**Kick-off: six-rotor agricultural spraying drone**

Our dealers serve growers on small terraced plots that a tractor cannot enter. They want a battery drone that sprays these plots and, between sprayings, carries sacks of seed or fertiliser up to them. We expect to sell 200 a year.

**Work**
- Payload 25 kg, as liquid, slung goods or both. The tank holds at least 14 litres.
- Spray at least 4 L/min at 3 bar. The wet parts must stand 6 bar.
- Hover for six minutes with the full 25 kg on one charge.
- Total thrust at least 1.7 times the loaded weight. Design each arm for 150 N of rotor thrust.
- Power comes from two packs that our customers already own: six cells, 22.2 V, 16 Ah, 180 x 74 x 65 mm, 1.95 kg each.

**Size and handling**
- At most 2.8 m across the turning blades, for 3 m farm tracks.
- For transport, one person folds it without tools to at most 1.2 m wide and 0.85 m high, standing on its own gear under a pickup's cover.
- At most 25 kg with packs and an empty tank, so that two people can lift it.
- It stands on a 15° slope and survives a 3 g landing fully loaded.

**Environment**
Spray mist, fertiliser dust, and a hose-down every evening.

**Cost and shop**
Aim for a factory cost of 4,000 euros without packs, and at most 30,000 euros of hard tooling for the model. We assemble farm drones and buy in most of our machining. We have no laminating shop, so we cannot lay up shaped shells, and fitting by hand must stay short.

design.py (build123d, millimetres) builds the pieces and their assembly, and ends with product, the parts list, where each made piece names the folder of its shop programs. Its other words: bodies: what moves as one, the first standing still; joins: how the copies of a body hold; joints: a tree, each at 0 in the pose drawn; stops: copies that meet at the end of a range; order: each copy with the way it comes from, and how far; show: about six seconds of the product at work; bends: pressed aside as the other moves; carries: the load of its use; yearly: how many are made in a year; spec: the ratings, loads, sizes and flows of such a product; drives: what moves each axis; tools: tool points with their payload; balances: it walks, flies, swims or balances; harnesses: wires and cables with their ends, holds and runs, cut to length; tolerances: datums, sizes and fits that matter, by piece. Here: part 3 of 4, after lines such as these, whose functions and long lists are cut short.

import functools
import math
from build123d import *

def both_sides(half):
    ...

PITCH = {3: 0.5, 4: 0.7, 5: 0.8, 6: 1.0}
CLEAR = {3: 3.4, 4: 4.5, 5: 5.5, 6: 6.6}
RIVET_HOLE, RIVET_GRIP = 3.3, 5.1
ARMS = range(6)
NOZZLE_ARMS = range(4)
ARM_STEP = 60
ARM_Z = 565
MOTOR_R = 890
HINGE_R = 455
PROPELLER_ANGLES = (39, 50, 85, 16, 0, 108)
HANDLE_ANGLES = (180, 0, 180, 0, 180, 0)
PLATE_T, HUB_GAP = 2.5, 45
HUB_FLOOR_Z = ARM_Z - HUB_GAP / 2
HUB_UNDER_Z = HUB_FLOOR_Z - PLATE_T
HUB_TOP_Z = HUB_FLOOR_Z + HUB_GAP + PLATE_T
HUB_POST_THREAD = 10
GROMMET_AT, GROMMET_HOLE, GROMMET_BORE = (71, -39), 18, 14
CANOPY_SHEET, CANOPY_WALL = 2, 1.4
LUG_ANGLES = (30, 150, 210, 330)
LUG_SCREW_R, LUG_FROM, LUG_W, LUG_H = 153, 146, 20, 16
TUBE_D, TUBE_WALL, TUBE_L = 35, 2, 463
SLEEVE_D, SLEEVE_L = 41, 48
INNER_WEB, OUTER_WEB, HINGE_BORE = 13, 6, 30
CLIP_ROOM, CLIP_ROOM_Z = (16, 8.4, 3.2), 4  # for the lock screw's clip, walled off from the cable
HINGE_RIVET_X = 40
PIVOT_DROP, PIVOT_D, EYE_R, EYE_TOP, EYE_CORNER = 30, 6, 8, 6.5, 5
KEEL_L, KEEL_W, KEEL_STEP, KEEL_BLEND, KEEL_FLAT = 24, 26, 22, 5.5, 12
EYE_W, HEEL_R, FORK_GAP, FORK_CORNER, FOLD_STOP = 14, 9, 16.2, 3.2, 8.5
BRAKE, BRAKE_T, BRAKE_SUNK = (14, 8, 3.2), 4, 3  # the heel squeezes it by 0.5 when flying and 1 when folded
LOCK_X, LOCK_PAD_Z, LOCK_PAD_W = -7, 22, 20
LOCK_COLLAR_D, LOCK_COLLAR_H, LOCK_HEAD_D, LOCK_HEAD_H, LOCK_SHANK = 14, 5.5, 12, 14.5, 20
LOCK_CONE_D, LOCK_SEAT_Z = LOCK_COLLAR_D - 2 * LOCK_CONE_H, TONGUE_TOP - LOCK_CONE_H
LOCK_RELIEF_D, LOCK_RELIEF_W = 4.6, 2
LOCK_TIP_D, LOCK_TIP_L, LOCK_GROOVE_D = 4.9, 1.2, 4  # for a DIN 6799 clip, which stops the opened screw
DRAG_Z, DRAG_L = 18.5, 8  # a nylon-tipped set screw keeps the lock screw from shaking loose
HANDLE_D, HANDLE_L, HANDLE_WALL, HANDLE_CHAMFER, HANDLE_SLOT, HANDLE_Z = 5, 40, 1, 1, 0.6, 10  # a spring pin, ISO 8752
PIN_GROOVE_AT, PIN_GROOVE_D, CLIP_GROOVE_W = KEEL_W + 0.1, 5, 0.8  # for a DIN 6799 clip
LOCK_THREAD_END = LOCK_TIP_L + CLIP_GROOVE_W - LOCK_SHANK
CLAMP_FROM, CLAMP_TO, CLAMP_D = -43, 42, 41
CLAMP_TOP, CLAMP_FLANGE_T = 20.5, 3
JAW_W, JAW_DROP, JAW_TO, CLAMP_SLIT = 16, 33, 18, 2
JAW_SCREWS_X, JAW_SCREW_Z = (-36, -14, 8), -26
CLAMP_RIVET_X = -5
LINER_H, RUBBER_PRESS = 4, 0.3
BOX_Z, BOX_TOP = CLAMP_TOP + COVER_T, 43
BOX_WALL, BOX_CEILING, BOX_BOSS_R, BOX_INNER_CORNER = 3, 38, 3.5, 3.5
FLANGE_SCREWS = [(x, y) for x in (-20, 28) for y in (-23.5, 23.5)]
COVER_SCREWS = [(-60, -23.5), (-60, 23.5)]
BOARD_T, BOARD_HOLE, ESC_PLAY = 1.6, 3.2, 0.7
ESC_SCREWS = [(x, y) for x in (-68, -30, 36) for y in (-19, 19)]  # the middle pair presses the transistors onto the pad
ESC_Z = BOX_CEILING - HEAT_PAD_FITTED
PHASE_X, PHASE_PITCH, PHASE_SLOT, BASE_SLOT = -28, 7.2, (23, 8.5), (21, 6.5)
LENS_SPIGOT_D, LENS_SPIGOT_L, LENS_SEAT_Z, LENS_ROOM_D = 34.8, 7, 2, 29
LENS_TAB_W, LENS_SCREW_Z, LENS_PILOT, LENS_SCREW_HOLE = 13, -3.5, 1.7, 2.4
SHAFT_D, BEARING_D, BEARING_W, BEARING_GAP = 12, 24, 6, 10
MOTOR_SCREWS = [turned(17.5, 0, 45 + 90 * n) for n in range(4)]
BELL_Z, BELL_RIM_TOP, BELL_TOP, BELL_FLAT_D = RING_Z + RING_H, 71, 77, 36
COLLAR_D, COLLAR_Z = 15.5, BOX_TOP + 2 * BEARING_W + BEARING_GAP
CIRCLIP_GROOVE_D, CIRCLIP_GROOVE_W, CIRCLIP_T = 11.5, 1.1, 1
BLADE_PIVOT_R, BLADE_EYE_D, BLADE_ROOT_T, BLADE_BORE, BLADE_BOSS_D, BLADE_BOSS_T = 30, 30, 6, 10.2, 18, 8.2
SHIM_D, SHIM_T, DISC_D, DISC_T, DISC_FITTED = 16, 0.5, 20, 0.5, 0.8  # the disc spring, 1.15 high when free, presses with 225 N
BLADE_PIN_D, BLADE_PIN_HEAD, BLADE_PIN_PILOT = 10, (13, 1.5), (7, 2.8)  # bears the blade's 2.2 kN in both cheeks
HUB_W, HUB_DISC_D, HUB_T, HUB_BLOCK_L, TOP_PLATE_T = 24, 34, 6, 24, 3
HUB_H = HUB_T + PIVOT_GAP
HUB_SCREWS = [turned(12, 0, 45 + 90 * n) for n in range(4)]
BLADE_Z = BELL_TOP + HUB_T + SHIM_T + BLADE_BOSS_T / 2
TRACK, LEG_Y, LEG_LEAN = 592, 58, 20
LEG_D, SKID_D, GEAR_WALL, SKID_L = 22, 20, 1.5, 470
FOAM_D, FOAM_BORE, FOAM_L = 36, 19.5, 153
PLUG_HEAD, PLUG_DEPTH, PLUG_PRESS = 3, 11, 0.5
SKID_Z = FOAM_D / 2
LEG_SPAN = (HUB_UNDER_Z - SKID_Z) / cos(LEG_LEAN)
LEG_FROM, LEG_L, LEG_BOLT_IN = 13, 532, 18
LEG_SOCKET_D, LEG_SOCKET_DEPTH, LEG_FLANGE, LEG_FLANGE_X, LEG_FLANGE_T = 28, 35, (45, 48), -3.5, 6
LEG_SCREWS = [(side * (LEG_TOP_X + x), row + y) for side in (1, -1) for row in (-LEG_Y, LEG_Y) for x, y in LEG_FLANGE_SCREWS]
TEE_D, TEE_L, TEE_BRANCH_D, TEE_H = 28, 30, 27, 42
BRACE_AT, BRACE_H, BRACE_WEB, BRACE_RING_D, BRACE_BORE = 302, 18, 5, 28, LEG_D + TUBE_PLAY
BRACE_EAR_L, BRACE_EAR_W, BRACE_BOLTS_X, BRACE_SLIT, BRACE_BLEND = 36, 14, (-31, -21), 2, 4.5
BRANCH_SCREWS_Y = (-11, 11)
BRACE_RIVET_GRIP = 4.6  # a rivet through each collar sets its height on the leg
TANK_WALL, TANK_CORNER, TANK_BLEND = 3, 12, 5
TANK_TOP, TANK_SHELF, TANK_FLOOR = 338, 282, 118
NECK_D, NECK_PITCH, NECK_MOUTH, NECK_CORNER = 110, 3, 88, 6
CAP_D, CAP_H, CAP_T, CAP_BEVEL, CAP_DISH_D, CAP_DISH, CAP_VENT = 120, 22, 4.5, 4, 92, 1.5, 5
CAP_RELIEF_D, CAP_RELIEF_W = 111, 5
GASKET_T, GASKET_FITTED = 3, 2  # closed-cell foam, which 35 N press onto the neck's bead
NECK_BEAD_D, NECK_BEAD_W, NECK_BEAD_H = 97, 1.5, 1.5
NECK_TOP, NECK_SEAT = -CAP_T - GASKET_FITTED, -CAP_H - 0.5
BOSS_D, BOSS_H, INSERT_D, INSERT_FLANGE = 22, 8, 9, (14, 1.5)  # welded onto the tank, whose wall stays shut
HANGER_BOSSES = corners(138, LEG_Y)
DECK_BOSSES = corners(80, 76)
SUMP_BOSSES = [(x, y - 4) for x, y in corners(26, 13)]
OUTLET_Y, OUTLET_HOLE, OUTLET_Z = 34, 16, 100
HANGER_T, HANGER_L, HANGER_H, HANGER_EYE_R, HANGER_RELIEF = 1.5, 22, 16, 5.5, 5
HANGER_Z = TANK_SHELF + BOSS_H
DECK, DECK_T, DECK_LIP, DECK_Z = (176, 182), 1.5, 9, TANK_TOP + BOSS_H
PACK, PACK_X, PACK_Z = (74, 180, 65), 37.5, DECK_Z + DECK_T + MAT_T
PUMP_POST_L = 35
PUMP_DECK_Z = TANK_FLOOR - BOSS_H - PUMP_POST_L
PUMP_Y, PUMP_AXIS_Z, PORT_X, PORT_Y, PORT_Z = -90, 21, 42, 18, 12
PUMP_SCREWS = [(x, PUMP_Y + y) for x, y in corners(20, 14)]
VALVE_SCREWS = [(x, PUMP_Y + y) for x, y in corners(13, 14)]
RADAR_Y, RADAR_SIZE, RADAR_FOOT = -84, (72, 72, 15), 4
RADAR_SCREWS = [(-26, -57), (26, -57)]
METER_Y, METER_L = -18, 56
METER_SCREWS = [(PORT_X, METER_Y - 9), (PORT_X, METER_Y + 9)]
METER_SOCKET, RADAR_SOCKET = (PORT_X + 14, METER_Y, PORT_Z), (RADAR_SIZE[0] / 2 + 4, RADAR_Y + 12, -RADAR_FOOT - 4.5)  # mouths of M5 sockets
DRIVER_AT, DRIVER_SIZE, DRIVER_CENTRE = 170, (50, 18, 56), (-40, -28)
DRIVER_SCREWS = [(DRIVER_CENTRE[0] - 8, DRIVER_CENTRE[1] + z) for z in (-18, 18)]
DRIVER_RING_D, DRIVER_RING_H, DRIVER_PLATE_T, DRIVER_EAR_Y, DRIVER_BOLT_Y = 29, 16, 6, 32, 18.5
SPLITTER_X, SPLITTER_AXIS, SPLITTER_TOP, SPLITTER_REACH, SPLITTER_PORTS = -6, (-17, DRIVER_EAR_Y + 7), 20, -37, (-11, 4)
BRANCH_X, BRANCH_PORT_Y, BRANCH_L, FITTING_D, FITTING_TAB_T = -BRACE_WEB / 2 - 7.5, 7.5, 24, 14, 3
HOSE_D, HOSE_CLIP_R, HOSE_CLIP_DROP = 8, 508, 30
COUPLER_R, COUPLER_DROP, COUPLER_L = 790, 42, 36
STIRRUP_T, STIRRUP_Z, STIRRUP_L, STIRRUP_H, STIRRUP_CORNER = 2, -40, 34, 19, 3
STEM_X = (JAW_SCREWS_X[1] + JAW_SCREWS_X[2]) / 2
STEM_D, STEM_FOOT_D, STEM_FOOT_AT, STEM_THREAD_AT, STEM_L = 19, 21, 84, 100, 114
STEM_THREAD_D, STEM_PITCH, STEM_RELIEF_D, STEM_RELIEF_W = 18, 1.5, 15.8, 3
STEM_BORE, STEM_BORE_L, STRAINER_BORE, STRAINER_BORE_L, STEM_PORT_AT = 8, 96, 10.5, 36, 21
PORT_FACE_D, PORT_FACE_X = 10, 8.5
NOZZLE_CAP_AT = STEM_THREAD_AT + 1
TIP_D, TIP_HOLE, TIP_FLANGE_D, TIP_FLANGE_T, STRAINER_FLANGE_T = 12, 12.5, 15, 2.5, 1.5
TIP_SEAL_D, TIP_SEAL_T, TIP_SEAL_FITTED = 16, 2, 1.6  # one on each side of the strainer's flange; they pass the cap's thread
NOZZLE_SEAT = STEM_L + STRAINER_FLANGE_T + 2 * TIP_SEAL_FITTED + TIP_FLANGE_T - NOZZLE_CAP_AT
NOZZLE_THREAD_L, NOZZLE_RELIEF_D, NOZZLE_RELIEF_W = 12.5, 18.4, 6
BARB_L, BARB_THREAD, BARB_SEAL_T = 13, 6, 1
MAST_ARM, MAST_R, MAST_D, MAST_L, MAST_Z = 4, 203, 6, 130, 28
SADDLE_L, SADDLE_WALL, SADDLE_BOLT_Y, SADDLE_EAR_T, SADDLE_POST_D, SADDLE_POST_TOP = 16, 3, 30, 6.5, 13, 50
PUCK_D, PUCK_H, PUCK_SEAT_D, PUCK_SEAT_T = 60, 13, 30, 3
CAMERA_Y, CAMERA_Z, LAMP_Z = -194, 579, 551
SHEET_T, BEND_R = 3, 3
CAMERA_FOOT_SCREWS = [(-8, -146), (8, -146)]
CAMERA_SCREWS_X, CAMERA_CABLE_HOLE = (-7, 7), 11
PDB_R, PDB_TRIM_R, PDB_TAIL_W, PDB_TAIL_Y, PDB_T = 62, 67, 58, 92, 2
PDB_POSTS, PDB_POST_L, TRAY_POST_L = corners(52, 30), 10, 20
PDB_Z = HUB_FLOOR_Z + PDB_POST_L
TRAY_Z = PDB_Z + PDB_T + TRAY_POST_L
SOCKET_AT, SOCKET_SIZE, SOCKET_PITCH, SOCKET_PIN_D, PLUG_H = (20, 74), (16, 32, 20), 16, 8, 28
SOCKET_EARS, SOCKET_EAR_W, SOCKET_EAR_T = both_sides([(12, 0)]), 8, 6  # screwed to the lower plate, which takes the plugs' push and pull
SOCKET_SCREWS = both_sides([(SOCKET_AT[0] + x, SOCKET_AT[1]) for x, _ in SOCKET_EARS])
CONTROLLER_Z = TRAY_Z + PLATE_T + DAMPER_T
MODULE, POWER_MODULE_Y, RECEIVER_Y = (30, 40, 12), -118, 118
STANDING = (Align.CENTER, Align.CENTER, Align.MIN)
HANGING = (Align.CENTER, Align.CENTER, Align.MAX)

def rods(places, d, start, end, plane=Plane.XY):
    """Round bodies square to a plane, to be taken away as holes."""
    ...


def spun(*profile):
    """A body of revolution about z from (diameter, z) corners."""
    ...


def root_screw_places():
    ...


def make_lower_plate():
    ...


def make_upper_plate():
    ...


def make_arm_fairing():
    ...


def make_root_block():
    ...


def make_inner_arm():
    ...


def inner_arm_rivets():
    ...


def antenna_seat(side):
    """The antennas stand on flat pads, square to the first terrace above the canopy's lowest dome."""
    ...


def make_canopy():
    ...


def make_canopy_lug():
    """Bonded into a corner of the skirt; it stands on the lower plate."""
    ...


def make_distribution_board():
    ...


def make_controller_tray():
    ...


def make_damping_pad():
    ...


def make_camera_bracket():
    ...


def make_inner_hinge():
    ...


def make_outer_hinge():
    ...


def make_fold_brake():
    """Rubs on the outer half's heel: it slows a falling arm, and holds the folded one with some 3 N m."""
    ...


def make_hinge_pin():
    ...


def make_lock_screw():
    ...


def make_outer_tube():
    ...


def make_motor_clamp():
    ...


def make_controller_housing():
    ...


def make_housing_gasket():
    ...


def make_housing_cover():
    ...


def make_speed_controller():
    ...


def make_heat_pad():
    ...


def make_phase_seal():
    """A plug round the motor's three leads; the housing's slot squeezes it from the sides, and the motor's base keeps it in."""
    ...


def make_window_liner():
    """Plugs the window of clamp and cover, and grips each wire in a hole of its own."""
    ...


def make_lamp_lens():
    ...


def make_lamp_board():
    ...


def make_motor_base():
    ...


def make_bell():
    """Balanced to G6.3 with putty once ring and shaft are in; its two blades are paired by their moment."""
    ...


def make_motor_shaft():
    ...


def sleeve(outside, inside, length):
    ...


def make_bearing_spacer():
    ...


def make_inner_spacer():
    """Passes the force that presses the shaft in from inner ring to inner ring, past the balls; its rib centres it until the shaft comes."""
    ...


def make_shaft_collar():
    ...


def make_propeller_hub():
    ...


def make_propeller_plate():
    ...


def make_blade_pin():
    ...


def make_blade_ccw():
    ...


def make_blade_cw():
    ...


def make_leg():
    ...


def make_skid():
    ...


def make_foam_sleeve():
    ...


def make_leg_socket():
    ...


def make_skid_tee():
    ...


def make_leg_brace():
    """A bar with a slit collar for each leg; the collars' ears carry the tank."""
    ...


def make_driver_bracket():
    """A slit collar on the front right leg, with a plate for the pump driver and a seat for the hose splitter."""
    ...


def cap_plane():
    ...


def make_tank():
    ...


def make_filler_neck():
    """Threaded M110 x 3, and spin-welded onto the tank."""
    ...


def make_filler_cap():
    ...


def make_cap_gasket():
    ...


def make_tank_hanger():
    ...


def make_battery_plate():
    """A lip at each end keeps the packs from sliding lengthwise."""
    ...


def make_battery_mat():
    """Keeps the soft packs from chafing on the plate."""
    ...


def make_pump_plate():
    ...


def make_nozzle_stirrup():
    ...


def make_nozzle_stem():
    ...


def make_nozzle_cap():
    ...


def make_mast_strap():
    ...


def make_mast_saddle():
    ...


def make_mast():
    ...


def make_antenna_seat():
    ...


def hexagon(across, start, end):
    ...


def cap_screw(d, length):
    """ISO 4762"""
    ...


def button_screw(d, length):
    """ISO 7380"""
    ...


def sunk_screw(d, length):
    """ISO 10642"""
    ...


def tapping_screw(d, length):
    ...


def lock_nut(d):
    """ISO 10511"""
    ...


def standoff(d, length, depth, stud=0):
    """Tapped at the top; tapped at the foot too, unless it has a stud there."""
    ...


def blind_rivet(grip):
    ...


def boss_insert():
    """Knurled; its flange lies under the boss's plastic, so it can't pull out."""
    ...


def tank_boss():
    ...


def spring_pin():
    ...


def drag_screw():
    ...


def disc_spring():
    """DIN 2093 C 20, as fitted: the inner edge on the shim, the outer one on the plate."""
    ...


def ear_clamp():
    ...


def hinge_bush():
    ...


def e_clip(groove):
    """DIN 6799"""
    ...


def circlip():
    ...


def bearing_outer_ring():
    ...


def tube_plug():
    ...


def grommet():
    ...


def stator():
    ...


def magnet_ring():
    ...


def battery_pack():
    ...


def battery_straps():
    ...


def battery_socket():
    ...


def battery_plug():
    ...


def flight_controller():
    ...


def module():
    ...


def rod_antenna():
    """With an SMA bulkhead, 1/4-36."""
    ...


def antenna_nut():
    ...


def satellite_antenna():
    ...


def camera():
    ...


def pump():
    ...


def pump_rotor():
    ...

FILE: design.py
def valve_cover():
    with BuildPart() as cover:
        with Locations((0, PUMP_Y, 2 * PUMP_AXIS_Z)):
            Box(40, 42, 9, align=STANDING)
        fillet(cover.edges().filter_by(Axis.Z), 5)
        chamfer(cover.edges().group_by(Axis.Z)[-1], 1.5)
        with Locations(*[(x, y, 2 * PUMP_AXIS_Z + 9) for x, y in VALVE_SCREWS]):
            CounterBoreHole(CLEAR[3] / 2, 3, 3)
    return cover.part


def sensor_socket(x, y, z):
    return rods([(y, z)], 7, x - 6, x, Plane.YZ) - rods([(y, z)], 5.2, x - 4, x, Plane.YZ)


def flowmeter():
    with BuildPart() as meter:
        with Locations((PORT_X, METER_Y)):
            Box(20, 28, 2 * PORT_Z, align=STANDING)
        fillet(meter.edges().filter_by(Axis.X).group_by(Axis.Z)[-1], 8)
        add(rods([(PORT_X, PORT_Z)], FITTING_D, -METER_Y - METER_L / 2, METER_L / 2 - METER_Y, Plane.XZ))
        add(rods([(PORT_X, PORT_Z)], 6, -METER_Y - METER_L / 2, METER_L / 2 - METER_Y, Plane.XZ), mode=Mode.SUBTRACT)
        add(sensor_socket(*METER_SOCKET))
        add(rods(METER_SCREWS, 3, 0, 7), mode=Mode.SUBTRACT)
    return meter.part


def radar():
    with BuildPart() as unit:
        with Locations((0, RADAR_Y, -RADAR_FOOT)):
            Box(*RADAR_SIZE, align=HANGING)
        fillet(unit.edges().filter_by(Axis.Z), 12)
        chamfer(unit.edges().group_by(Axis.Z)[0], 6)
        add(sensor_socket(*RADAR_SOCKET))
        add(rods(RADAR_SCREWS, 10, -RADAR_FOOT, 0))
        add(rods(RADAR_SCREWS, 3, -7, 0), mode=Mode.SUBTRACT)
    return unit.part


def pump_driver():
    face = Plane.XZ.offset(DRIVER_PLATE_T)
    with BuildPart() as case:
        with BuildSketch(face):
            with Locations(DRIVER_CENTRE):
                RectangleRounded(DRIVER_SIZE[0], DRIVER_SIZE[2], 6)
        extrude(amount=DRIVER_SIZE[1])
        fillet(case.edges().group_by(Axis.Y)[0], 2)
        add(rods(DRIVER_SCREWS, 3, 0, 7, face), mode=Mode.SUBTRACT)
    return case.part


def vent_valve():
    """Lets air in as the tank empties, and no liquid out."""
    return spun((2.5, 1 - CAP_DISH), (8, 1 - CAP_DISH), (8, -CAP_DISH), (CAP_VENT, -CAP_DISH), (CAP_VENT, -CAP_T), (6.4, -CAP_T), (4.4, -CAP_T - 2),
                (3.5, -CAP_T - 8), (2.5, -CAP_T - 8))


def tank_outlet():
    drop = OUTLET_Z - TANK_FLOOR
    with BuildPart() as elbow:
        add(spun((0, drop - 7), (FITTING_D, drop - 7), (FITTING_D, -3), (24, -3), (24, 0), (OUTLET_HOLE, 0), (OUTLET_HOLE, TANK_WALL), (14, TANK_WALL), (14, 24), (0, 24)))
        add(rods([(0, drop)], 11, -20, 0, Plane.YZ))
        add(rods([(0, 0)], 9, drop - 4, 22), mode=Mode.SUBTRACT)
        add(rods([(0, drop)], 7, -20, 0, Plane.YZ), mode=Mode.SUBTRACT)
        with Locations((0, 0, TANK_WALL + 1)):
            with PolarLocations(0, 6, angular_range=180):
                Box(16, 0.8, 16, align=STANDING, mode=Mode.SUBTRACT)  # strainer slits
    return elbow.part


def hose_splitter():
    x, y = SPLITTER_AXIS
    ports = [(y, z) for z in SPLITTER_PORTS]
    with BuildPart() as fitting:
        add(rods([SPLITTER_AXIS], FITTING_D - 0.5, -19, SPLITTER_TOP))
        add(rods(ports, FITTING_D - 1, SPLITTER_REACH, x, Plane.YZ))
        with Locations((x, DRIVER_EAR_Y)):
            Box(16, FITTING_TAB_T, 12, align=(Align.MIN, Align.MIN, Align.CENTER))
        add(rods([SPLITTER_AXIS], 6.5, -15, SPLITTER_TOP), mode=Mode.SUBTRACT)
        add(rods(ports, 6, SPLITTER_REACH, x, Plane.YZ), mode=Mode.SUBTRACT)
        add(rods([(SPLITTER_X, 0)], CLEAR[3], -y, -DRIVER_EAR_Y, Plane.XZ), mode=Mode.SUBTRACT)
    return fitting.part


def hose_branch():
    outlets = [(BRANCH_X, -BRANCH_PORT_Y), (BRANCH_X, BRANCH_PORT_Y)]
    with BuildPart() as fitting:
        for d, margin, mode in ((FITTING_D, 0, Mode.ADD), (6, 2, Mode.SUBTRACT)):
            add(rods([(BRANCH_X, 0)], d, -BRANCH_L, 8), mode=mode)
            add(rods(outlets, d, 8, BRANCH_L), mode=mode)
            with BuildSketch(Plane.XY.offset(4 + margin)):
                with Locations((BRANCH_X, 0)):
                    SlotCenterToCenter(2 * BRANCH_PORT_Y, d + 0.5, rotation=90)
            extrude(amount=10 - 2 * margin, mode=mode)
        with Locations((-BRACE_WEB / 2, 0)):
            Box(FITTING_TAB_T, 30, 7.5, align=(Align.MAX, Align.CENTER, Align.CENTER))
        add(rods([(y, 0) for y in BRANCH_SCREWS_Y], CLEAR[3], -10, 0, Plane.YZ), mode=Mode.SUBTRACT)
    return fitting.part


def hose_coupler():
    end = COUPLER_L / 2 - 4
    return spun((6, -4), (HOSE_D, -4), (HOSE_D, 5 - end), (10, 5 - end), (10, -end), (FITTING_D, -end), (FITTING_D, -4), (11, -3), (11, 3), (FITTING_D, 4), (FITTING_D, end),
                (10, end), (10, end - 5), (HOSE_D, end - 5), (HOSE_D, 4), (6, 4))


def coupler_collar():
    end = COUPLER_L / 2
    return spun((HOSE_D, end - 9), (10, end - 9), (10, end - 3), (FITTING_D, end - 3), (FITTING_D, end), (HOSE_D, end))


def nozzle_hose():
    start, barb = (COUPLER_R + COUPLER_L / 2, -COUPLER_DROP), (MOTOR_R + STEM_X - PORT_FACE_X - BARB_SEAL_T - BARB_L, STIRRUP_Z - STEM_PORT_AT)
    with BuildPart() as tube:
        with BuildLine(Plane.XZ) as path:
            Line((COUPLER_R + 4, -COUPLER_DROP), start)
            Spline(start, barb, tangents=((1, 0), (1, 0)))
            Line(barb, (barb[0] + BARB_L - 4, barb[1]))
        with BuildSketch(Plane((COUPLER_R + 4, 0, -COUPLER_DROP), z_dir=(1, 0, 0))):
            Circle(HOSE_D / 2)
            Circle(HOSE_D / 2 - 1, mode=Mode.SUBTRACT)
        sweep(path=path.wire())
    return tube.part


def hose_barb():
    with BuildPart() as barb:
        add(spun((0, -BARB_THREAD), (5, -BARB_THREAD), (5, 0), (6, 4), (6, 8), (6.6, 8), (5.6, BARB_L), (0, BARB_L)))
        add(hexagon(8, 0, 4))
        Hole(1.5)
    return barb.part


def hose_clip():
    with BuildPart() as clip:
        with BuildSketch(Plane.YZ):
            Rectangle(5, HOSE_CLIP_DROP, align=(Align.CENTER, Align.MAX))
            for z, d in ((0, TUBE_D), (-HOSE_CLIP_DROP, HOSE_D)):
                with Locations((0, z)):
                    Circle(d / 2 + 1.5)
                    Circle(d / 2, mode=Mode.SUBTRACT)
        extrude(amount=3.5, both=True)
    return clip.part


def strainer_valve():
    return spun((4, -STRAINER_FLANGE_T), (TIP_FLANGE_D, -STRAINER_FLANGE_T), (TIP_FLANGE_D, 0), (10, 0), (10, 4), (9, 4), (9, 28), (10, 28), (10, 32), (4, 32))


def spray_tip():
    with BuildPart() as tip:
        add(spun((5, TIP_FLANGE_T), (TIP_FLANGE_D, TIP_FLANGE_T), (TIP_FLANGE_D, 0), (TIP_D, 0), (TIP_D, -11), (9, -13.5), (1.2, -13.5), (1.2, -11), (5, -9)))
        with Locations((0, 0, -12)):
            Box(TIP_D, 1.6, 2, align=HANGING, mode=Mode.SUBTRACT)
    return tip.part


# Places

DOWN, TO_X, FROM_X, TO_Y, FROM_Y = Rot(180, 0, 0), Rot(0, 90, 0), Rot(0, -90, 0), Rot(-90, 0, 0), Rot(90, 0, 0)
HUB = Pos(0, 0, ARM_Z)
ROOTS = [HUB * Rot(0, 0, ARM_STEP * k) for k in ARMS]
HINGES = [root * Pos(HINGE_R, 0) for root in ROOTS]
MOTORS = [root * Pos(MOTOR_R, 0) for root in ROOTS]
LOCKS = [hinge * Pos(LOCK_X, 0, LOCK_SEAT_Z) * Rot(0, 0, angle) for hinge, angle in zip(HINGES, HANDLE_ANGLES)]
LAMPS = [motor * Pos(CLAMP_TO, 0) * TO_X for motor in MOTORS]
ROTORS = [Pos(motor.position) * Rot(0, 0, angle) for motor, angle in zip(MOTORS, PROPELLER_ANGLES)]
PIVOTS = [rotor * Rot(0, 0, half) * Pos(BLADE_PIVOT_R, 0) for rotor in ROTORS for half in (0, 180)]
STEMS = [MOTORS[k] * Pos(STEM_X, 0, STIRRUP_Z) for k in NOZZLE_ARMS]
BARBS = [stem * Pos(-PORT_FACE_X - BARB_SEAL_T, 0, -STEM_PORT_AT) * FROM_X for stem in STEMS]
STRAINERS = [stem * Pos(0, 0, -STEM_L - TIP_SEAL_FITTED) for stem in STEMS]
COUPLERS = [ROOTS[k] * Pos(COUPLER_R, 0, -COUPLER_DROP) for k in NOZZLE_ARMS]
SKIDS = [Rot(0, 0, turn) * Pos(TRACK / 2, 0, SKID_Z) * Rot(0, -LEG_LEAN, 0) for turn in (0, 180)]
LEGS = [skid * Pos(0, y) for skid in SKIDS for y in (-LEG_Y, LEG_Y)]
OUTWARD = [FROM_Y, TO_Y, FROM_Y, TO_Y]  # from each leg, away from its neighbour
HANGERS = [Rot(0, 0, turn) * Pos(HANGER_BOSSES[0][0], y, HANGER_Z) for turn in (0, 180) for y in (-LEG_Y, LEG_Y)]
BOSSES = [Pos(x, y, TANK_TOP) for x, y in DECK_BOSSES] + [Pos(x, y, TANK_SHELF) for x, y in HANGER_BOSSES] + [Pos(x, y, TANK_FLOOR) * DOWN for x, y in SUMP_BOSSES]
DRIVER_COLLAR = LEGS[0] * Pos(0, 0, DRIVER_AT)
DRIVER = Pos(DRIVER_COLLAR.position)
BRACES = [skid * Pos(0, 0, BRACE_AT) for skid in SKIDS]
PUMP_DECK = Pos(0, 0, PUMP_DECK_Z)
CAP = cap_plane().location
MAST = ROOTS[MAST_ARM] * Pos(MAST_R, 0)
ANTENNAS = [HUB * antenna_seat(side).location for side in (1, -1)]
LUGS = [HUB * Rot(0, 0, angle) for angle in LUG_ANGLES]
SOCKETS = [Pos(x, y, PDB_Z - SOCKET_SIZE[2]) for x, y in both_sides([SOCKET_AT])]

# Cross bolts of the landing gear: the middle, with z toward the head, and half the grip
SKID_BOLTS = [(leg * TO_X, TEE_D / 2) for leg in LEGS]
FOOT_BOLTS = [(leg * Pos(0, 0, LEG_FROM + LEG_BOLT_IN) * out, TEE_BRANCH_D / 2) for leg, out in zip(LEGS, OUTWARD)]
HIP_BOLTS = [(leg * Pos(0, 0, LEG_FROM + LEG_L - LEG_BOLT_IN) * out, LEG_SOCKET_D / 2 - 0.3) for leg, out in zip(LEGS, OUTWARD)]
GEAR_BOLTS = SKID_BOLTS + FOOT_BOLTS + HIP_BOLTS
HANGER_BOLTS = [(leg * Pos(x, 0, BRACE_AT) * out, BRACE_EAR_W / 2 + HANGER_T) for leg, out in zip(LEGS, OUTWARD) for x in BRACE_BOLTS_X]
COLLAR_BOLT = DRIVER_COLLAR * Pos(0, DRIVER_BOLT_Y) * TO_X
RIVETS = [root * Pos(x, 0) * side * Pos(0, 0, SLEEVE_D / 2) for root in ROOTS
          for x in (*inner_arm_rivets(), HINGE_R + HINGE_RIVET_X, MOTOR_R + CLAMP_RIVET_X) for side in (TO_Y, FROM_Y)]
JAW_SCREWS = [(k, x) for k in ARMS for x in (JAW_SCREWS_X[:1] if k in NOZZLE_ARMS else JAW_SCREWS_X)]


def placed(piece, places):
    return [place * piece for place in places]


if __name__ == "__main__":
    assembly = Compound(children=[
        Pos(0, 0, HUB_UNDER_Z) * make_lower_plate(),  # Lower plate-1
        Pos(0, 0, HUB_TOP_Z - PLATE_T) * make_upper_plate(),  # Upper plate-1
        *placed(make_root_block(), ROOTS),  # Root block
        *placed(make_inner_arm(), ROOTS),  # Inner arm
        *placed(make_arm_fairing(), ROOTS),  # Arm fairing
        *placed(button_screw(4, 10), [Pos(x, y) * face for face in (Pos(0, 0, HUB_UNDER_Z) * DOWN, Pos(0, 0, HUB_TOP_Z)) for x, y in root_screw_places()]),  # Root screw
        *placed(standoff(4, HUB_GAP, HUB_POST_THREAD), [Pos(x, y, HUB_FLOOR_Z) for x, y in LEG_SCREWS]),  # Hub post
        *placed(button_screw(4, 10), [Pos(x, y, HUB_TOP_Z) for x, y in LEG_SCREWS]),  # Post screw
        Pos(*GROMMET_AT, HUB_UNDER_Z) * grommet(),  # Grommet-1
        HUB * make_canopy(),  # Canopy-1
        *placed(make_canopy_lug(), LUGS),  # Canopy lug
        *placed(spun((4, 0), (5, 0), (5, -6), (4, -6)), [lug * Pos(LUG_SCREW_R, 0, -HUB_GAP / 2) * DOWN for lug in LUGS]),  # Lug insert
        *placed(button_screw(4, 10), [lug * Pos(LUG_SCREW_R, 0, HUB_UNDER_Z - ARM_Z) * DOWN for lug in LUGS]),  # Canopy screw
        *placed(rod_antenna(), ANTENNAS),  # Rod antenna
        *placed(antenna_nut(), [seat * Pos(0, 0, -CANOPY_WALL) for seat in ANTENNAS]),  # Antenna nut

        Pos(0, 0, PDB_Z) * make_distribution_board(),  # Distribution board-1
        *placed(battery_socket(), SOCKETS),  # Battery socket
        *placed(battery_plug(), SOCKETS),  # Battery plug
        *placed(button_screw(3, 8), [Pos(x, y, HUB_UNDER_Z) * DOWN for x, y in SOCKET_SCREWS]),  # Battery socket screw
        *placed(standoff(3, PDB_POST_L, 5), [Pos(x, y, HUB_FLOOR_Z) for x, y in PDB_POSTS]),  # Board post

        *placed(button_screw(3, 6), [Pos(x, y, HUB_UNDER_Z) * DOWN for x, y in PDB_POSTS]),  # Board post screw
        *placed(standoff(3, TRAY_POST_L, 7, 6), [Pos(x, y, PDB_Z + PDB_T) for x, y in PDB_POSTS]),  # Tray post
        Pos(0, 0, TRAY_Z) * make_controller_tray(),  # Controller tray-1
        *placed(button_screw(3, 8), [Pos(x, y, TRAY_Z + PLATE_T) for x, y in PDB_POSTS]),  # Tray screw
        Pos(0, 0, TRAY_Z + PLATE_T) * make_damping_pad(),  # Damping pad-1
        Pos(0, 0, CONTROLLER_Z) * flight_controller(),  # Flight controller-1
        Pos(0, POWER_MODULE_Y, HUB_TOP_Z) * module(),  # Power module-1
        Pos(0, RECEIVER_Y, HUB_TOP_Z) * module(),  # Receiver-1
        Location() * make_camera_bracket(),  # Camera bracket-1
        *placed(button_screw(4, 12), [Pos(x, y, HUB_FLOOR_Z) for x, y in CAMERA_FOOT_SCREWS]),  # Bracket screw
        *placed(lock_nut(4), [Pos(x, y, HUB_UNDER_Z - SHEET_T) * DOWN for x, y in CAMERA_FOOT_SCREWS]),  # Bracket nut
        Location() * camera(),  # Camera-1
        *placed(button_screw(3, 8), [Pos(x, CAMERA_Y + SHEET_T, CAMERA_Z) * TO_Y for x in CAMERA_SCREWS_X]),  # Camera screw
        ROOTS[MAST_ARM] * make_mast_saddle(),  # Mast saddle-1
        ROOTS[MAST_ARM] * DOWN * make_mast_strap(),  # Mast strap-1
        *placed(cap_screw(3, 20), [MAST * Pos(0, side * SADDLE_BOLT_Y, SADDLE_EAR_T + 0.5) for side in (1, -1)]),  # Saddle screw
        *placed(lock_nut(3), [MAST * DOWN * Pos(0, side * SADDLE_BOLT_Y, SADDLE_EAR_T + 0.5) for side in (1, -1)]),  # Saddle nut
        MAST * Pos(0, 0, MAST_Z) * make_mast(),  # Mast-1
        MAST * Pos(0, 0, MAST_Z + MAST_L) * make_antenna_seat(),  # Antenna seat-1
        MAST * Pos(0, 0, MAST_Z + MAST_L + PUCK_SEAT_T) * satellite_antenna(),  # Satellite antenna-1

        *placed(make_inner_hinge(), HINGES),  # Inner hinge
        *placed(make_outer_hinge(), HINGES),  # Outer hinge
        *placed(make_fold_brake(), [h * Pos(-FOLD_STOP - BRAKE_SUNK, 0, -PIVOT_DROP) * Plane.YZ.location for h in HINGES]),  # Fold brake
        *placed(hinge_bush(), [h * Pos(0, 0, -PIVOT_DROP) * side * Pos(0, 0, -EYE_W / 2) * DOWN for h in HINGES for side in (TO_Y, FROM_Y)]),  # Hinge bush
        *placed(make_hinge_pin(), [h * Pos(0, -KEEL_W / 2, -PIVOT_DROP) * TO_Y for h in HINGES]),  # Hinge pin
        *placed(e_clip(PIN_GROOVE_D), [h * Pos(0, PIN_GROOVE_AT - KEEL_W / 2, -PIVOT_DROP) * TO_Y * Rot(0, 0, -90) for h in HINGES]),  # Pin clip
        *placed(make_lock_screw(), LOCKS),  # Lock screw
        *placed(e_clip(LOCK_GROOVE_D), [h * Pos(LOCK_X, 0, LOCK_SEAT_Z - LOCK_SHANK + LOCK_TIP_L) * Rot(0, 0, 180) for h in HINGES]),  # Lock clip
        *placed(spring_pin(), [lock * Pos(-LOCK_HEAD_D / 2, 0, HANDLE_Z) * FROM_X for lock in LOCKS]),  # Lock handle
        *placed(drag_screw(), [h * Pos(LOCK_X, -3, DRAG_Z) * FROM_Y for h in HINGES]),  # Drag screw
        *placed(make_outer_tube(), [h * Pos(OUTER_WEB, 0) for h in HINGES]),  # Outer tube
        *placed(blind_rivet(RIVET_GRIP), RIVETS),  # Rivet

        *placed(make_motor_clamp(), MOTORS),  # Motor clamp
        *placed(cap_screw(4, 16), [MOTORS[k] * Pos(x, -JAW_W / 2, JAW_SCREW_Z) * FROM_Y for k, x in JAW_SCREWS]),  # Jaw screw
        *placed(make_housing_cover(), [m * Pos(0, 0, CLAMP_TOP) for m in MOTORS]),  # Housing cover
        *placed(make_controller_housing(), MOTORS),  # Controller housing
        *placed(make_housing_gasket(), [m * Pos(0, 0, BOX_Z) for m in MOTORS]),  # Housing gasket
        *placed(cap_screw(3, 12), [m * Pos(x, y, CLAMP_TOP - CLAMP_FLANGE_T) * DOWN for m in MOTORS for x, y in FLANGE_SCREWS]),  # Flange screw
        *placed(button_screw(3, 8), [m * Pos(x, y, CLAMP_TOP) * DOWN for m in MOTORS for x, y in COVER_SCREWS]),  # Cover screw
        *placed(make_heat_pad(), [m * Pos(PHASE_X, 0, ESC_Z) for m in MOTORS]),  # Heat pad
        *placed(make_phase_seal(), [m * Pos(PHASE_X, 0, BOX_CEILING) for m in MOTORS]),  # Phase seal
        *placed(make_window_liner(), [m * Pos(0, 0, BOX_Z - LINER_H) for m in MOTORS]),  # Window liner
        *placed(make_speed_controller(), [m * Pos(0, 0, ESC_Z) * DOWN for m in MOTORS]),  # Speed controller
        *placed(button_screw(3, 5), [m * Pos(x, y, ESC_Z - BOARD_T) * DOWN for m in MOTORS for x, y in ESC_SCREWS]),  # Board screw
        *placed(make_lamp_lens(), LAMPS),  # Lamp lens
        *placed(make_lamp_board(), [lamp * Pos(0, 0, LENS_SEAT_Z - BOARD_T) for lamp in LAMPS]),  # Lamp board
        *placed(tapping_screw(2.2, 9.5), [m * Pos(CLAMP_TO + LENS_SCREW_Z, 0) * side * Pos(0, 0, CLAMP_D / 2) for m in MOTORS for side in (TO_Y, FROM_Y)]),  # Lens screw

        *placed(make_motor_base(), [m * Pos(0, 0, BOX_TOP) for m in MOTORS]),  # Motor base
        *placed(sunk_screw(4, 14), [m * Pos(x, y, BOX_CEILING + 0.1) * DOWN for m in MOTORS for x, y in MOTOR_SCREWS]),  # Motor screw
        *placed(stator(), MOTORS),  # Stator
        *placed(bearing_outer_ring(), [m * Pos(0, 0, z) for m in MOTORS for z in (COLLAR_Z - BEARING_W, BOX_TOP)]),  # Bearing outer ring
        *placed(sleeve(15.8, SHAFT_D, BEARING_W), [m * Pos(0, 0, z) for m in MOTORS for z in (COLLAR_Z - BEARING_W, BOX_TOP)]),  # Bearing inner ring
        *placed(make_bearing_spacer(), [m * Pos(0, 0, BOX_TOP + BEARING_W) for m in MOTORS]),  # Bearing spacer
        *placed(make_inner_spacer(), [r * Pos(0, 0, BOX_TOP + BEARING_W) for r in ROTORS]),  # Inner spacer
        *placed(make_motor_shaft(), ROTORS),  # Motor shaft
        *placed(make_shaft_collar(), [r * Pos(0, 0, COLLAR_Z) for r in ROTORS]),  # Shaft collar
        *placed(circlip(), [r * Pos(0, 0, BOX_TOP - CIRCLIP_T) for r in ROTORS]),  # Circlip
        *placed(make_bell(), ROTORS),  # Bell
        *placed(magnet_ring(), ROTORS),  # Magnet ring

        *placed(make_propeller_hub(), [r * Pos(0, 0, BELL_TOP) for r in ROTORS]),  # Propeller hub
        *placed(make_propeller_plate(), [r * Pos(0, 0, BELL_TOP + HUB_H) for r in ROTORS]),  # Propeller plate
        *placed(cap_screw(3, 25), [r * Pos(x, y, BELL_TOP + HUB_H + TOP_PLATE_T) for r in ROTORS for x, y in HUB_SCREWS]),  # Hub screw
        *placed(make_blade_ccw(), [p * Pos(0, 0, BLADE_Z) for n, p in enumerate(PIVOTS) if n // 2 % 2 == 0]),  # Blade CCW
        *placed(make_blade_cw(), [p * Pos(0, 0, BLADE_Z) for n, p in enumerate(PIVOTS) if n // 2 % 2 == 1]),  # Blade CW
        *placed(make_blade_pin(), [p * Pos(0, 0, BELL_TOP) for p in PIVOTS]),  # Blade pin
        *placed(sleeve(SHIM_D, BLADE_PIN_D + 0.1, SHIM_T), [p * Pos(0, 0, BELL_TOP + z) for p in PIVOTS for z in (HUB_T, HUB_H - DISC_FITTED - SHIM_T)]),  # Pivot washer
        *placed(disc_spring(), [p * Pos(0, 0, BELL_TOP + HUB_H - DISC_FITTED) for p in PIVOTS]),  # Disc spring
        *placed(button_screw(5, 10), [p * Pos(0, 0, BELL_TOP + HUB_H + TOP_PLATE_T) for p in PIVOTS]),  # Pivot screw

        *placed(make_leg_socket(), [leg * Pos(0, 0, LEG_SPAN) for leg in LEGS]),  # Leg socket
        *placed(button_screw(4, 16), [Pos(x, y, HUB_UNDER_Z - LEG_FLANGE_T) * DOWN for x, y in LEG_SCREWS]),  # Socket screw
        *placed(make_leg(), [leg * Pos(0, 0, LEG_FROM) for leg in LEGS]),  # Leg
        *placed(make_skid_tee(), LEGS),  # Skid tee
        *placed(make_skid(), SKIDS),  # Skid
        *placed(make_foam_sleeve(), [skid * end * Pos(0, 0, SKID_L / 2 + PLUG_HEAD - FOAM_L) for skid in SKIDS for end in (FROM_Y, TO_Y)]),  # Foam sleeve
        *placed(tube_plug(), [skid * end * Pos(0, 0, SKID_L / 2) for skid in SKIDS for end in (FROM_Y, TO_Y)]),  # Skid plug
        *placed(cap_screw(3, 35), [middle * Pos(0, 0, half) for middle, half in GEAR_BOLTS]),  # Leg bolt
        *placed(lock_nut(3), [middle * DOWN * Pos(0, 0, half) for middle, half in GEAR_BOLTS]),  # Leg nut
        *placed(make_leg_brace(), BRACES),  # Leg brace
        *placed(blind_rivet(BRACE_RIVET_GRIP), [leg * Pos(0, 0, BRACE_AT) * out * Pos(0, 0, BRACE_RING_D / 2) for leg, out in zip(LEGS, OUTWARD)]),  # Brace rivet
        *placed(cap_screw(4, 25), [middle * Pos(0, 0, half) for middle, half in HANGER_BOLTS]),  # Hanger bolt
        *placed(lock_nut(4), [middle * DOWN * Pos(0, 0, half) for middle, half in HANGER_BOLTS]),  # Hanger nut

        Location() * make_tank(),  # Tank-1
        CAP * make_filler_neck(),  # Filler neck-1
        CAP * make_filler_cap(),  # Filler cap-1
        CAP * Pos(0, 0, -CAP_T - GASKET_T) * make_cap_gasket(),  # Cap gasket-1
        CAP * vent_valve(),  # Vent valve-1
        *placed(tank_boss(), BOSSES),  # Tank boss
        *placed(boss_insert(), BOSSES),  # Boss insert
        *placed(make_tank_hanger(), HANGERS),  # Tank hanger
        *placed(button_screw(5, 8), [hanger * Pos(0, 0, HANGER_T) for hanger in HANGERS]),  # Hanger screw
        Pos(0, 0, DECK_Z) * make_battery_plate(),  # Battery plate-1
        Pos(0, 0, DECK_Z + DECK_T) * make_battery_mat(),  # Battery mat-1
        *placed(button_screw(5, 8), [Pos(x, y, DECK_Z + DECK_T) for x, y in DECK_BOSSES]),  # Deck screw
        *placed(battery_pack(), [Pos(side * PACK_X, 0, PACK_Z) for side in (1, -1)]),  # Battery pack
        Pos(0, 0, DECK_Z) * battery_straps(),  # Battery strap-1

        Pos(0, OUTLET_Y, TANK_FLOOR) * tank_outlet(),  # Tank outlet-1
        *placed(sleeve(10, 5.3, PUMP_POST_L), [Pos(x, y, TANK_FLOOR - BOSS_H) * DOWN for x, y in SUMP_BOSSES]),  # Pump post
        PUMP_DECK * Pos(0, 0, -PLATE_T) * make_pump_plate(),  # Pump plate-1
        *placed(cap_screw(5, 45), [PUMP_DECK * Pos(x, y, -PLATE_T) * DOWN for x, y in SUMP_BOSSES]),  # Pump plate screw
        PUMP_DECK * pump(),  # Pump-1
        PUMP_DECK * pump_rotor(),  # Pump rotor-1
        PUMP_DECK * valve_cover(),  # Pump cover-1
        *placed(cap_screw(3, 12), [PUMP_DECK * Pos(x, y, 2 * PUMP_AXIS_Z + 6) for x, y in VALVE_SCREWS]),  # Pump cover screw
        PUMP_DECK * flowmeter(),  # Flowmeter-1
        *placed(button_screw(3, 8), [PUMP_DECK * Pos(x, y, -PLATE_T) * DOWN for x, y in PUMP_SCREWS + METER_SCREWS]),  # Pump screw
        PUMP_DECK * Pos(0, 0, -PLATE_T) * radar(),  # Radar-1
        *placed(button_screw(3, 8), [PUMP_DECK * Pos(x, y) for x, y in RADAR_SCREWS]),  # Radar screw
        DRIVER * make_driver_bracket(),  # Driver bracket-1
        COLLAR_BOLT * Pos(0, 0, 6) * cap_screw(3, 25),  # Collar screw-1
        COLLAR_BOLT * DOWN * Pos(0, 0, 11) * lock_nut(3),  # Collar nut-1
        DRIVER * pump_driver(),  # Pump driver-1
        *placed(button_screw(3, 12), [DRIVER * Pos(x, 0, z) * TO_Y for x, z in DRIVER_SCREWS]),  # Driver screw
        DRIVER_COLLAR * hose_splitter(),  # Hose splitter-1
        DRIVER_COLLAR * Pos(SPLITTER_X, DRIVER_EAR_Y + FITTING_TAB_T) * TO_Y * tapping_screw(2.9, 9.5),  # Splitter screw-1
        *placed(hose_branch(), BRACES),  # Hose branch
        *placed(button_screw(3, 8), [brace * Pos(-BRACE_WEB / 2 - FITTING_TAB_T, y) * FROM_X for brace in BRACES for y in BRANCH_SCREWS_Y]),  # Branch screw
        *placed(hose_clip(), [ROOTS[k] * Pos(HOSE_CLIP_R, 0) for k in NOZZLE_ARMS]),  # Hose clip
        *placed(nozzle_hose(), [ROOTS[k] for k in NOZZLE_ARMS]),  # Nozzle hose
        *placed(hose_coupler(), [c * TO_X for c in COUPLERS]),  # Hose coupler
        *placed(coupler_collar(), [c * end for c in COUPLERS for end in (FROM_X, TO_X)]),  # Coupler collar

        *placed(make_nozzle_stirrup(), STEMS),  # Nozzle stirrup
        *placed(cap_screw(4, 20), [MOTORS[k] * Pos(x, -JAW_W / 2 - STIRRUP_T, JAW_SCREW_Z) * FROM_Y for k in NOZZLE_ARMS for x in JAW_SCREWS_X[1:]]),  # Stirrup screw
        *placed(make_nozzle_stem(), STEMS),  # Nozzle stem
        *placed(button_screw(5, 10), [stem * Pos(0, 0, STIRRUP_T) for stem in STEMS]),  # Stem screw
        *placed(hose_barb(), BARBS),  # Hose barb
        *placed(sleeve(8, 5.1, BARB_SEAL_T), [barb * Pos(0, 0, -BARB_SEAL_T) for barb in BARBS]),  # Barb seal
        *placed(ear_clamp(), [barb * Pos(0, 0, 4.5) for barb in BARBS]),  # Ear clamp
        *placed(strainer_valve(), STRAINERS),  # Strainer valve
        *placed(sleeve(TIP_SEAL_D, 10, TIP_SEAL_T), [s * Pos(0, 0, z) for s in STRAINERS for z in (0, -STRAINER_FLANGE_T - TIP_SEAL_T)]),  # Tip seal
        *placed(spray_tip(), [stem * Pos(0, 0, -NOZZLE_CAP_AT - NOZZLE_SEAT) for stem in STEMS]),  # Spray tip
        *placed(make_nozzle_cap(), [stem * Pos(0, 0, -NOZZLE_CAP_AT) for stem in STEMS]),  # Nozzle cap
    ])


# The product

UP, BELOW = [0, 0, 1], [0, 0, -1]


def at(place, x=0, y=0, z=0):
    return [round(v, 3) for v in (place * Pos(x, y, z)).position]


def way(place, x=0, y=0, z=0):
    return [round(v, 6) for v in (place * Pos(x, y, z)).position - place.position]


def one(piece, k):
    return f"{piece}-{k + 1}"


def some(piece, count, k=0):
    """The k-th batch of so many copies."""
    return [f"{piece}-{count * k + n + 1}" for n in range(count)]


def put(copies, side=None, travel=40):
    step = {"put": [copies] if isinstance(copies, str) else copies}
    return step | {"from": side, "travel": travel} if side else step


def group(name, *steps):
    return {"group": name, "steps": list(steps)}


def thread(male, d, start, end, pitch=None):
    return {"male": male, "d": d, "pitch": pitch or PITCH[d], "from": list(start), "to": list(end)}


def tapped_along_z(d, places, start, end):
    return [thread(False, d, (*place, start), (*place, end)) for place in places]


def post(d, length, depth, grams, stud=0):
    foot = thread(True, d, (0, 0, 0), (0, 0, -stud)) if stud else thread(False, d, (0, 0, 0), (0, 0, depth))
    return unit(f"hexagon standoff M{d} x {length}, {'male' if stud else 'female'}-female, aluminium", "aluminium", "aluminium", grams,
                threads=[foot, thread(False, d, (0, 0, length), (0, 0, length - depth))])


def unit(name, material, finish, grams, **more):
    return {"bought": name, "material": material, "finish": finish, "grams": grams, **more}


ALLOY, PROFILE, SHEET, STAINLESS, NYLON = "aluminium 6061-T6", "aluminium 6063-T6", "aluminium 5052-H32", "stainless steel 303", "PA6-GF30"
HARD_ALLOY, TOUGH_STEEL = "aluminium 7075-T6", "alloy steel 42CrMo4"  # the steel is bought as quenched and tempered bar
CARBON_NYLON = NYLON
CARBON = "phenolic laminate"
BLACK, SILVER, GRAPHITE = "black anodised", "aluminium", "#2b2b2e plastic"

MADE = {
    "Lower plate": (CARBON, GRAPHITE), "Upper plate": (CARBON, GRAPHITE), "Controller tray": (CARBON, GRAPHITE),
    "Battery plate": (SHEET, BLACK), "Pump plate": (CARBON, GRAPHITE), "Outer tube": (CARBON, GRAPHITE),
    "Root block": (PROFILE, BLACK), "Inner arm": (ALLOY, BLACK), "Arm fairing": ("ASA", GRAPHITE),
    "Canopy": ("ASA", "#1c5fc4 plastic"), "Canopy lug": ("ASA", "black plastic"),
    "Distribution board": ("FR4", "black"), "Speed controller": ("FR4", "green"), "Lamp board": ("FR4", "white"),
    "Damping pad": ("foam", "grey foam"), "Camera bracket": (SHEET, BLACK),
    "Mast saddle": ("PA12", "black plastic"), "Mast strap": ("PA12", "black plastic"), "Mast": (HARD_ALLOY, SILVER), "Antenna seat": ("PA12", "black plastic"),
    "Inner hinge": (HARD_ALLOY, BLACK), "Outer hinge": (HARD_ALLOY, BLACK), "Hinge pin": (TOUGH_STEEL, "nickel"), "Lock screw": (TOUGH_STEEL, "blackened steel"),
    "Battery mat": ("rubber EPDM", "black rubber"),
    "Fold brake": ("rubber NBR", "black rubber"),  # 90 Shore A
    "Motor clamp": (PROFILE, SILVER), "Housing cover": (SHEET, SILVER), "Controller housing": (ALLOY, SILVER),
    "Heat pad": ("silicone", "grey rubber"),
    "Phase seal": ("silicone", "black rubber"), "Window liner": ("rubber EPDM", "black rubber"), "Housing gasket": ("rubber EPDM", "black rubber"),
    "Lamp lens": ("PC", "clear"), "Motor base": (ALLOY, SILVER), "Bearing spacer": (ALLOY, SILVER), "Inner spacer": (ALLOY, SILVER),
    "Motor shaft": (STAINLESS, "stainless steel"),
    "Shaft collar": (STAINLESS, "stainless steel"), "Bell": (ALLOY, SILVER), "Propeller hub": (ALLOY, BLACK), "Propeller plate": (ALLOY, BLACK),
    "Blade CCW": (CARBON_NYLON, "#6f7384 plastic"), "Blade CW": (CARBON_NYLON, "#6f7384 plastic"), "Blade pin": (STAINLESS, "stainless steel"),
    "Leg socket": ("aluminium A356", "black paint"), "Leg": (ALLOY, BLACK), "Skid tee": (NYLON, "black plastic"), "Skid": (ALLOY, BLACK),
    "Foam sleeve": ("foam", "#38383b foam"), "Leg brace": (ALLOY, BLACK), "Driver bracket": ("PA12", "black plastic"),
    "Tank": ("HDPE", "white plastic"), "Filler neck": ("HDPE", "white plastic"),
    "Filler cap": ("HDPE", "#e8b818 plastic"), "Cap gasket": ("foam", "black foam"),  # closed-cell EPDM
    "Tank hanger": ("stainless steel 304", "blackened steel"), "Nozzle stirrup": (SHEET, SILVER), "Nozzle stem": (ALLOY, BLACK),
    "Nozzle cap": ("acetal (POM)", "black plastic"),
}
PLANNED_THREADS = {
    "Lock screw": [thread(True, 6, (0, 0, -LOCK_RELIEF_W), (0, 0, LOCK_THREAD_END))],
    "Inner hinge": tapped_along_z(6, [(LOCK_X, 0)], LOCK_PAD_Z, CLIP_ROOM_Z + CLIP_ROOM[1]),
    "Filler neck": [thread(True, NECK_D, (0, 0, NECK_TOP - NECK_BEAD_H), (0, 0, NECK_SEAT), NECK_PITCH)],
    "Filler cap": [thread(False, NECK_D, (0, 0, -CAP_H), (0, 0, -CAP_T - CAP_RELIEF_W), NECK_PITCH)],
    "Nozzle stem": [thread(True, STEM_THREAD_D, (0, 0, -STEM_THREAD_AT - STEM_RELIEF_W), (0, 0, -STEM_L), STEM_PITCH)],
    "Nozzle cap": [thread(False, STEM_THREAD_D, (0, 0, 0), (0, 0, -NOZZLE_THREAD_L), STEM_PITCH)],
}
FASTENERS = {  # every screw in tapped metal is set with threadlocker; joins name those of the rotors only
    "ISO4762 M5x45": ["Pump plate screw"], "ISO4762 M4x25": ["Hanger bolt"], "ISO4762 M4x20": ["Stirrup screw"], "ISO4762 M4x16": ["Jaw screw"],
    "ISO4762 M3x35": ["Leg bolt"], "ISO4762 M3x25": ["Hub screw", "Collar screw"], "ISO4762 M3x20": ["Saddle screw"], "ISO4762 M3x12": ["Flange screw", "Pump cover screw"],
    "ISO7380 M5x10": ["Pivot screw", "Stem screw"], "ISO7380 M5x8": ["Hanger screw", "Deck screw"],
    "ISO7380 M4x16": ["Socket screw"], "ISO7380 M4x12": ["Bracket screw"], "ISO7380 M4x10": ["Root screw", "Post screw", "Canopy screw"],
    "ISO7380 M3x12": ["Driver screw"], "ISO7380 M3x6": ["Board post screw"], "ISO7380 M3x5": ["Board screw"],
    "ISO7380 M3x8": ["Tray screw", "Camera screw", "Cover screw", "Battery socket screw", "Pump screw", "Radar screw", "Branch screw"],
    "ISO10642 M4x14": ["Motor screw"], "TAPPING 2.2x9.5": ["Lens screw"], "TAPPING 2.9x9.5": ["Splitter screw"],
    "ISO10511 M4": ["Bracket nut", "Hanger nut"], "ISO10511 M3": ["Saddle nut", "Leg nut", "Collar nut"], "DIN6799 5": ["Pin clip"], "DIN6799 4": ["Lock clip"],
}
MOTOR = "frameless brushless outrunner motor 8613, 36N42P, 120 KV, 44.4 V, 42 A, 72 A peak"
PUMP = "brushless pump motor 44.4 V 60 W with diaphragm head, 5 L/min, 6 bar"
COUPLER = "push-in straight union, 8 mm tube"
BOSS = "spin-weld boss 22 x 8, HDPE, with moulded-in stainless insert M5"
BOUGHT = {
    "Lug insert": {"bought": "INSERT M4x6"},
    "Lock handle": unit("slotted spring pin ISO 8752 5 x 40, heavy duty, 17.54 kN", "spring steel", "blackened spring steel", 3.7),
    "Drag screw": unit("set screw with nylon tip M4 x 8, socket 2", "steel", "black steel", 0.45, threads=[thread(True, 4, (0, 0, 1), (0, 0, DRAG_L))]),
    "Bearing outer ring": {"bought": "BEARING 6901"},
    "Bearing inner ring": {"bought": "BEARING 6901"},
    "Circlip": unit("shaft circlip DIN 471 12 x 1, groove 11.5 x 1.1", "spring steel", "blackened spring steel", 0.5, flexible=True),
    "Rivet": unit("sealed blind rivet ISO 15973 3.2 x 9.5, aluminium", "aluminium", "aluminium", 0.4, set=True),
    "Brace rivet": unit("sealed blind rivet ISO 16585 3.2 x 10, stainless", "stainless steel", "blackened steel", 0.9, set=True),
    "Tank boss": unit(BOSS, "HDPE", "white plastic", 2),
    "Boss insert": unit(BOSS, "stainless steel", "stainless steel", 3.8, threads=tapped_along_z(5, [(0, 0)], BOSS_H, 0)),
    "Hinge bush": unit("flanged composite bush 6 x 8 x 7, flange 12", "mild steel strip with sintered bronze and PTFE lining", "tin-plated steel", 1.6),
    "Pivot washer": unit("shim ring 10 x 16 x 0.5, DIN 988, stainless", "stainless steel", "stainless steel", 0.5),
    "Disc spring": unit("disc spring DIN 2093 C, 20 x 10.2 x 0.5, 254 N, stainless, FREE 1.15", "stainless spring steel 301", "stainless steel", 0.9, flexible=True),
    "Hub post": post(4, HUB_GAP, HUB_POST_THREAD, 4.5),
    "Board post": post(3, PDB_POST_L, 5, 0.5),
    "Tray post": post(3, TRAY_POST_L, 7, 1.4, 6), "Pump post": unit(f"aluminium round spacer M5 x {PUMP_POST_L}, plain, outside 10", "aluminium", "aluminium", 6),
    "Skid plug": unit("tube end plug for tube dia. 20 x 1-2", "polyethylene", "black plastic", 1.5, flexible=True),
    "Grommet": unit("rubber grommet for an 18 mm hole, 18 x 14, 2.5 mm panel", "rubber", "black rubber", 1.5),
    "Stator": unit(MOTOR, "electrical steel", "copper", 310),
    "Magnet ring": unit(MOTOR, "steel", "black paint", 130),
    "Battery pack": unit("LiPo battery pack 6S 22.2 V 16 Ah 15C, 30C peak, with protection and thermistor", "lithium polymer", "#1273de plastic", 1950),
    "Battery strap": unit("pair of hook-and-loop battery straps 20 x 600 with handle", "fabric", "black fabric", 30, flexible=True),
    "Battery socket": unit("anti-spark panel socket QS12 with brass inserts, 2 poles, 250 A, 500 A for 10 s", "PA6", "black plastic", 34,
                           threads=tapped_along_z(3, SOCKET_EARS, SOCKET_SIZE[2] - PDB_POST_L, SOCKET_SIZE[2] - PDB_POST_L + SOCKET_EAR_T)),
    "Battery plug": unit("anti-spark power plug QS12, 2 poles, 250 A, 500 A for 10 s", "PA6", "black plastic", 38),
    "Flight controller": unit("agricultural flight controller with IMU and barometer, 5 V 3 W", "aluminium", "aluminium", 90),
    "Power module": unit("power module 12S to 5 V 3 A and 12 V 2 A, fused", "aluminium", BLACK, 35),
    "Receiver": unit("radio and video receiver 2.4 GHz, 5 V 2 W", "ABS", "black plastic", 20),
    "Rod antenna": unit("rod antenna 2.4 GHz with SMA bulkhead", "TPE", "black plastic", 11, threads=[thread(True, 6.35, (0, 0, 0), (0, 0, -9), 0.706)]),
    "Antenna nut": unit("SMA nut 1/4-36", "brass", "brass", 0.4, threads=[thread(False, 6.35, (0, 0, 0), (0, 0, -2), 0.706)]),
    "Satellite antenna": unit("GNSS antenna with compass, 5 V 0.5 W", "ASA", "white plastic", 40),
    "Camera": unit("FPV camera with LED searchlight, 12 V 8 W", "aluminium", BLACK, 85,
                   threads=[thread(False, 3, (x, CAMERA_Y, CAMERA_Z), (x, CAMERA_Y - 7, CAMERA_Z)) for x in CAMERA_SCREWS_X]),
    "Radar": unit("height radar 24 GHz, 5 V 1.5 W", "PC", "black plastic", 80, threads=tapped_along_z(3, RADAR_SCREWS, 0, -7)),
    "Pump": unit(PUMP, "PA6-GF30", "black plastic", 290, threads=tapped_along_z(3, PUMP_SCREWS, 0, 7) + tapped_along_z(3, VALVE_SCREWS, 2 * PUMP_AXIS_Z, 2 * PUMP_AXIS_Z - 8)),
    "Pump rotor": unit(PUMP, "steel", "steel", 80),
    "Pump cover": unit("valve cover of the diaphragm head", "PP", "#e8b818 plastic", 12),
    "Pump driver": unit("potted brushless pump driver 44.4 V 5 A", "aluminium", BLACK, 70,
                        threads=[thread(False, 3, (x, -DRIVER_PLATE_T, z), (x, -DRIVER_PLATE_T - 7, z)) for x, z in DRIVER_SCREWS]),
    "Flowmeter": unit("turbine flowmeter 0.2 to 6 L/min, 5 V", "acetal (POM)", "white plastic", 25, threads=tapped_along_z(3, METER_SCREWS, 0, 7)),
    "Vent valve": unit("duckbill vent valve for a 5 mm hole, EPDM", "rubber EPDM", "black rubber", 0.2),
    "Tank outlet": unit("spin-weld outlet elbow with strainer, 8 mm hose", "HDPE", "white plastic", 6),
    "Hose splitter": unit("push-in three-way manifold, 8 mm tube", "PBT", "black plastic", 14),
    "Hose branch": unit("push-in Y connector, 8 mm tube", "PBT", "black plastic", 14),
    "Nozzle hose": unit("polyurethane hose 8 x 6, 85 long", "TPU", "white plastic", 2.3, flexible=True),
    "Hose coupler": unit(COUPLER, "PBT", "black plastic", 6),
    "Coupler collar": unit(COUPLER, "acetal (POM)", "#1548d0 plastic", 0.4),
    "Hose clip": unit("double-loop hose clip 35 / 8, nylon", "PA6", "black plastic", 2, flexible=True),
    "Hose barb": unit("hose barb M5 for 6 mm bore, stainless", "stainless steel", "stainless steel", 3, threads=[thread(True, 5, (0, 0, 0), (0, 0, -BARB_THREAD))]),
    "Barb seal": unit("sealing washer M5, 5.1 x 8 x 1, PTFE", "PTFE", "white plastic", 0.1),
    "Ear clamp": unit("one-ear hose clamp 7 to 8.7 x 5, stainless", "stainless steel", "stainless steel", 0.7),
    "Strainer valve": unit("nozzle strainer 50 mesh with anti-drip check valve", "PP", "red plastic", 3),
    "Tip seal": unit("nozzle gasket 16 x 10 x 2, EPDM", "rubber EPDM", "black rubber", 0.4),
    "Spray tip": unit("flat fan spray tip 110-03, 1.2 L/min at 3 bar", "acetal (POM)", "black plastic", 2),
}
PIECES = {name: {"folder": name.lower().replace(" ", "_"), "material": material, "finish": finish} for name, (material, finish) in MADE.items()}
for name, threads in PLANNED_THREADS.items():
    PIECES[name]["threads"] = threads
PIECES |= {name: {"bought": size, "finish": "stainless steel"} for size, names in FASTENERS.items() for name in names} | BOUGHT


def blades(k):
    return some("Blade CW" if k % 2 else "Blade CCW", 2, k // 2)


def jaw_screws(k):
    return [one("Jaw screw", n) for n, (arm, _) in enumerate(JAW_SCREWS) if arm == k]


def rivet(k, n):
    return one("Rivet", 8 * k + n)


def kit(counts, k):
    return [copy for piece, count in counts.items() for copy in some(piece, count, k)]


OUTER_ARM = {"Outer hinge": 1, "Hinge bush": 2, "Outer tube": 1, "Motor clamp": 1, "Housing cover": 1, "Controller housing": 1, "Flange screw": 4,
             "Cover screw": 2, "Heat pad": 1, "Speed controller": 1, "Board screw": 6, "Housing gasket": 1, "Lamp lens": 1, "Lamp board": 1, "Lens screw": 2,
             "Motor base": 1, "Motor screw": 4, "Stator": 1, "Bearing outer ring": 2, "Bearing spacer": 1, "Phase seal": 1, "Window liner": 1}
NOZZLE = {"Nozzle stirrup": 1, "Stirrup screw": 2, "Nozzle stem": 1, "Stem screw": 1, "Hose barb": 1, "Strainer valve": 1, "Tip seal": 2, "Barb seal": 1, "Ear clamp": 1,
          "Spray tip": 1, "Nozzle cap": 1, "Hose clip": 1, "Nozzle hose": 1, "Hose coupler": 1, "Coupler collar": 2}

ROTOR = {"Bell": 1, "Motor shaft": 1, "Shaft collar": 1, "Circlip": 1, "Bearing inner ring": 2, "Inner spacer": 1, "Magnet ring": 1, "Propeller hub": 1,
         "Propeller plate": 1, "Hub screw": 4, "Blade pin": 2, "Pivot washer": 4, "Disc spring": 2, "Pivot screw": 2}

BODIES = {"frame": [], "cap": ["Filler cap-1", "Cap gasket-1", "Vent valve-1"], "pump rotor": ["Pump rotor-1"]}
JOINTS = [
    {"name": "cap", "type": "screw", "on": "frame", "moves": "cap", "at": at(CAP), "axis": way(CAP, z=1), "pitch": NECK_PITCH, "range": [0, 2160], "comes_out": True},
    {"name": "pump", "type": "hinge", "on": "frame", "moves": "pump rotor", "at": at(PUMP_DECK, 0, PUMP_Y + 26, PUMP_AXIS_Z), "axis": [0, 1, 0]},
]
STOPS = []
DRIVES = [{"joint": "pump", "by": ["Pump-1", "Pump rotor-1"], "rated": 0.15, "peak": 0.3, "speed": 18000}]
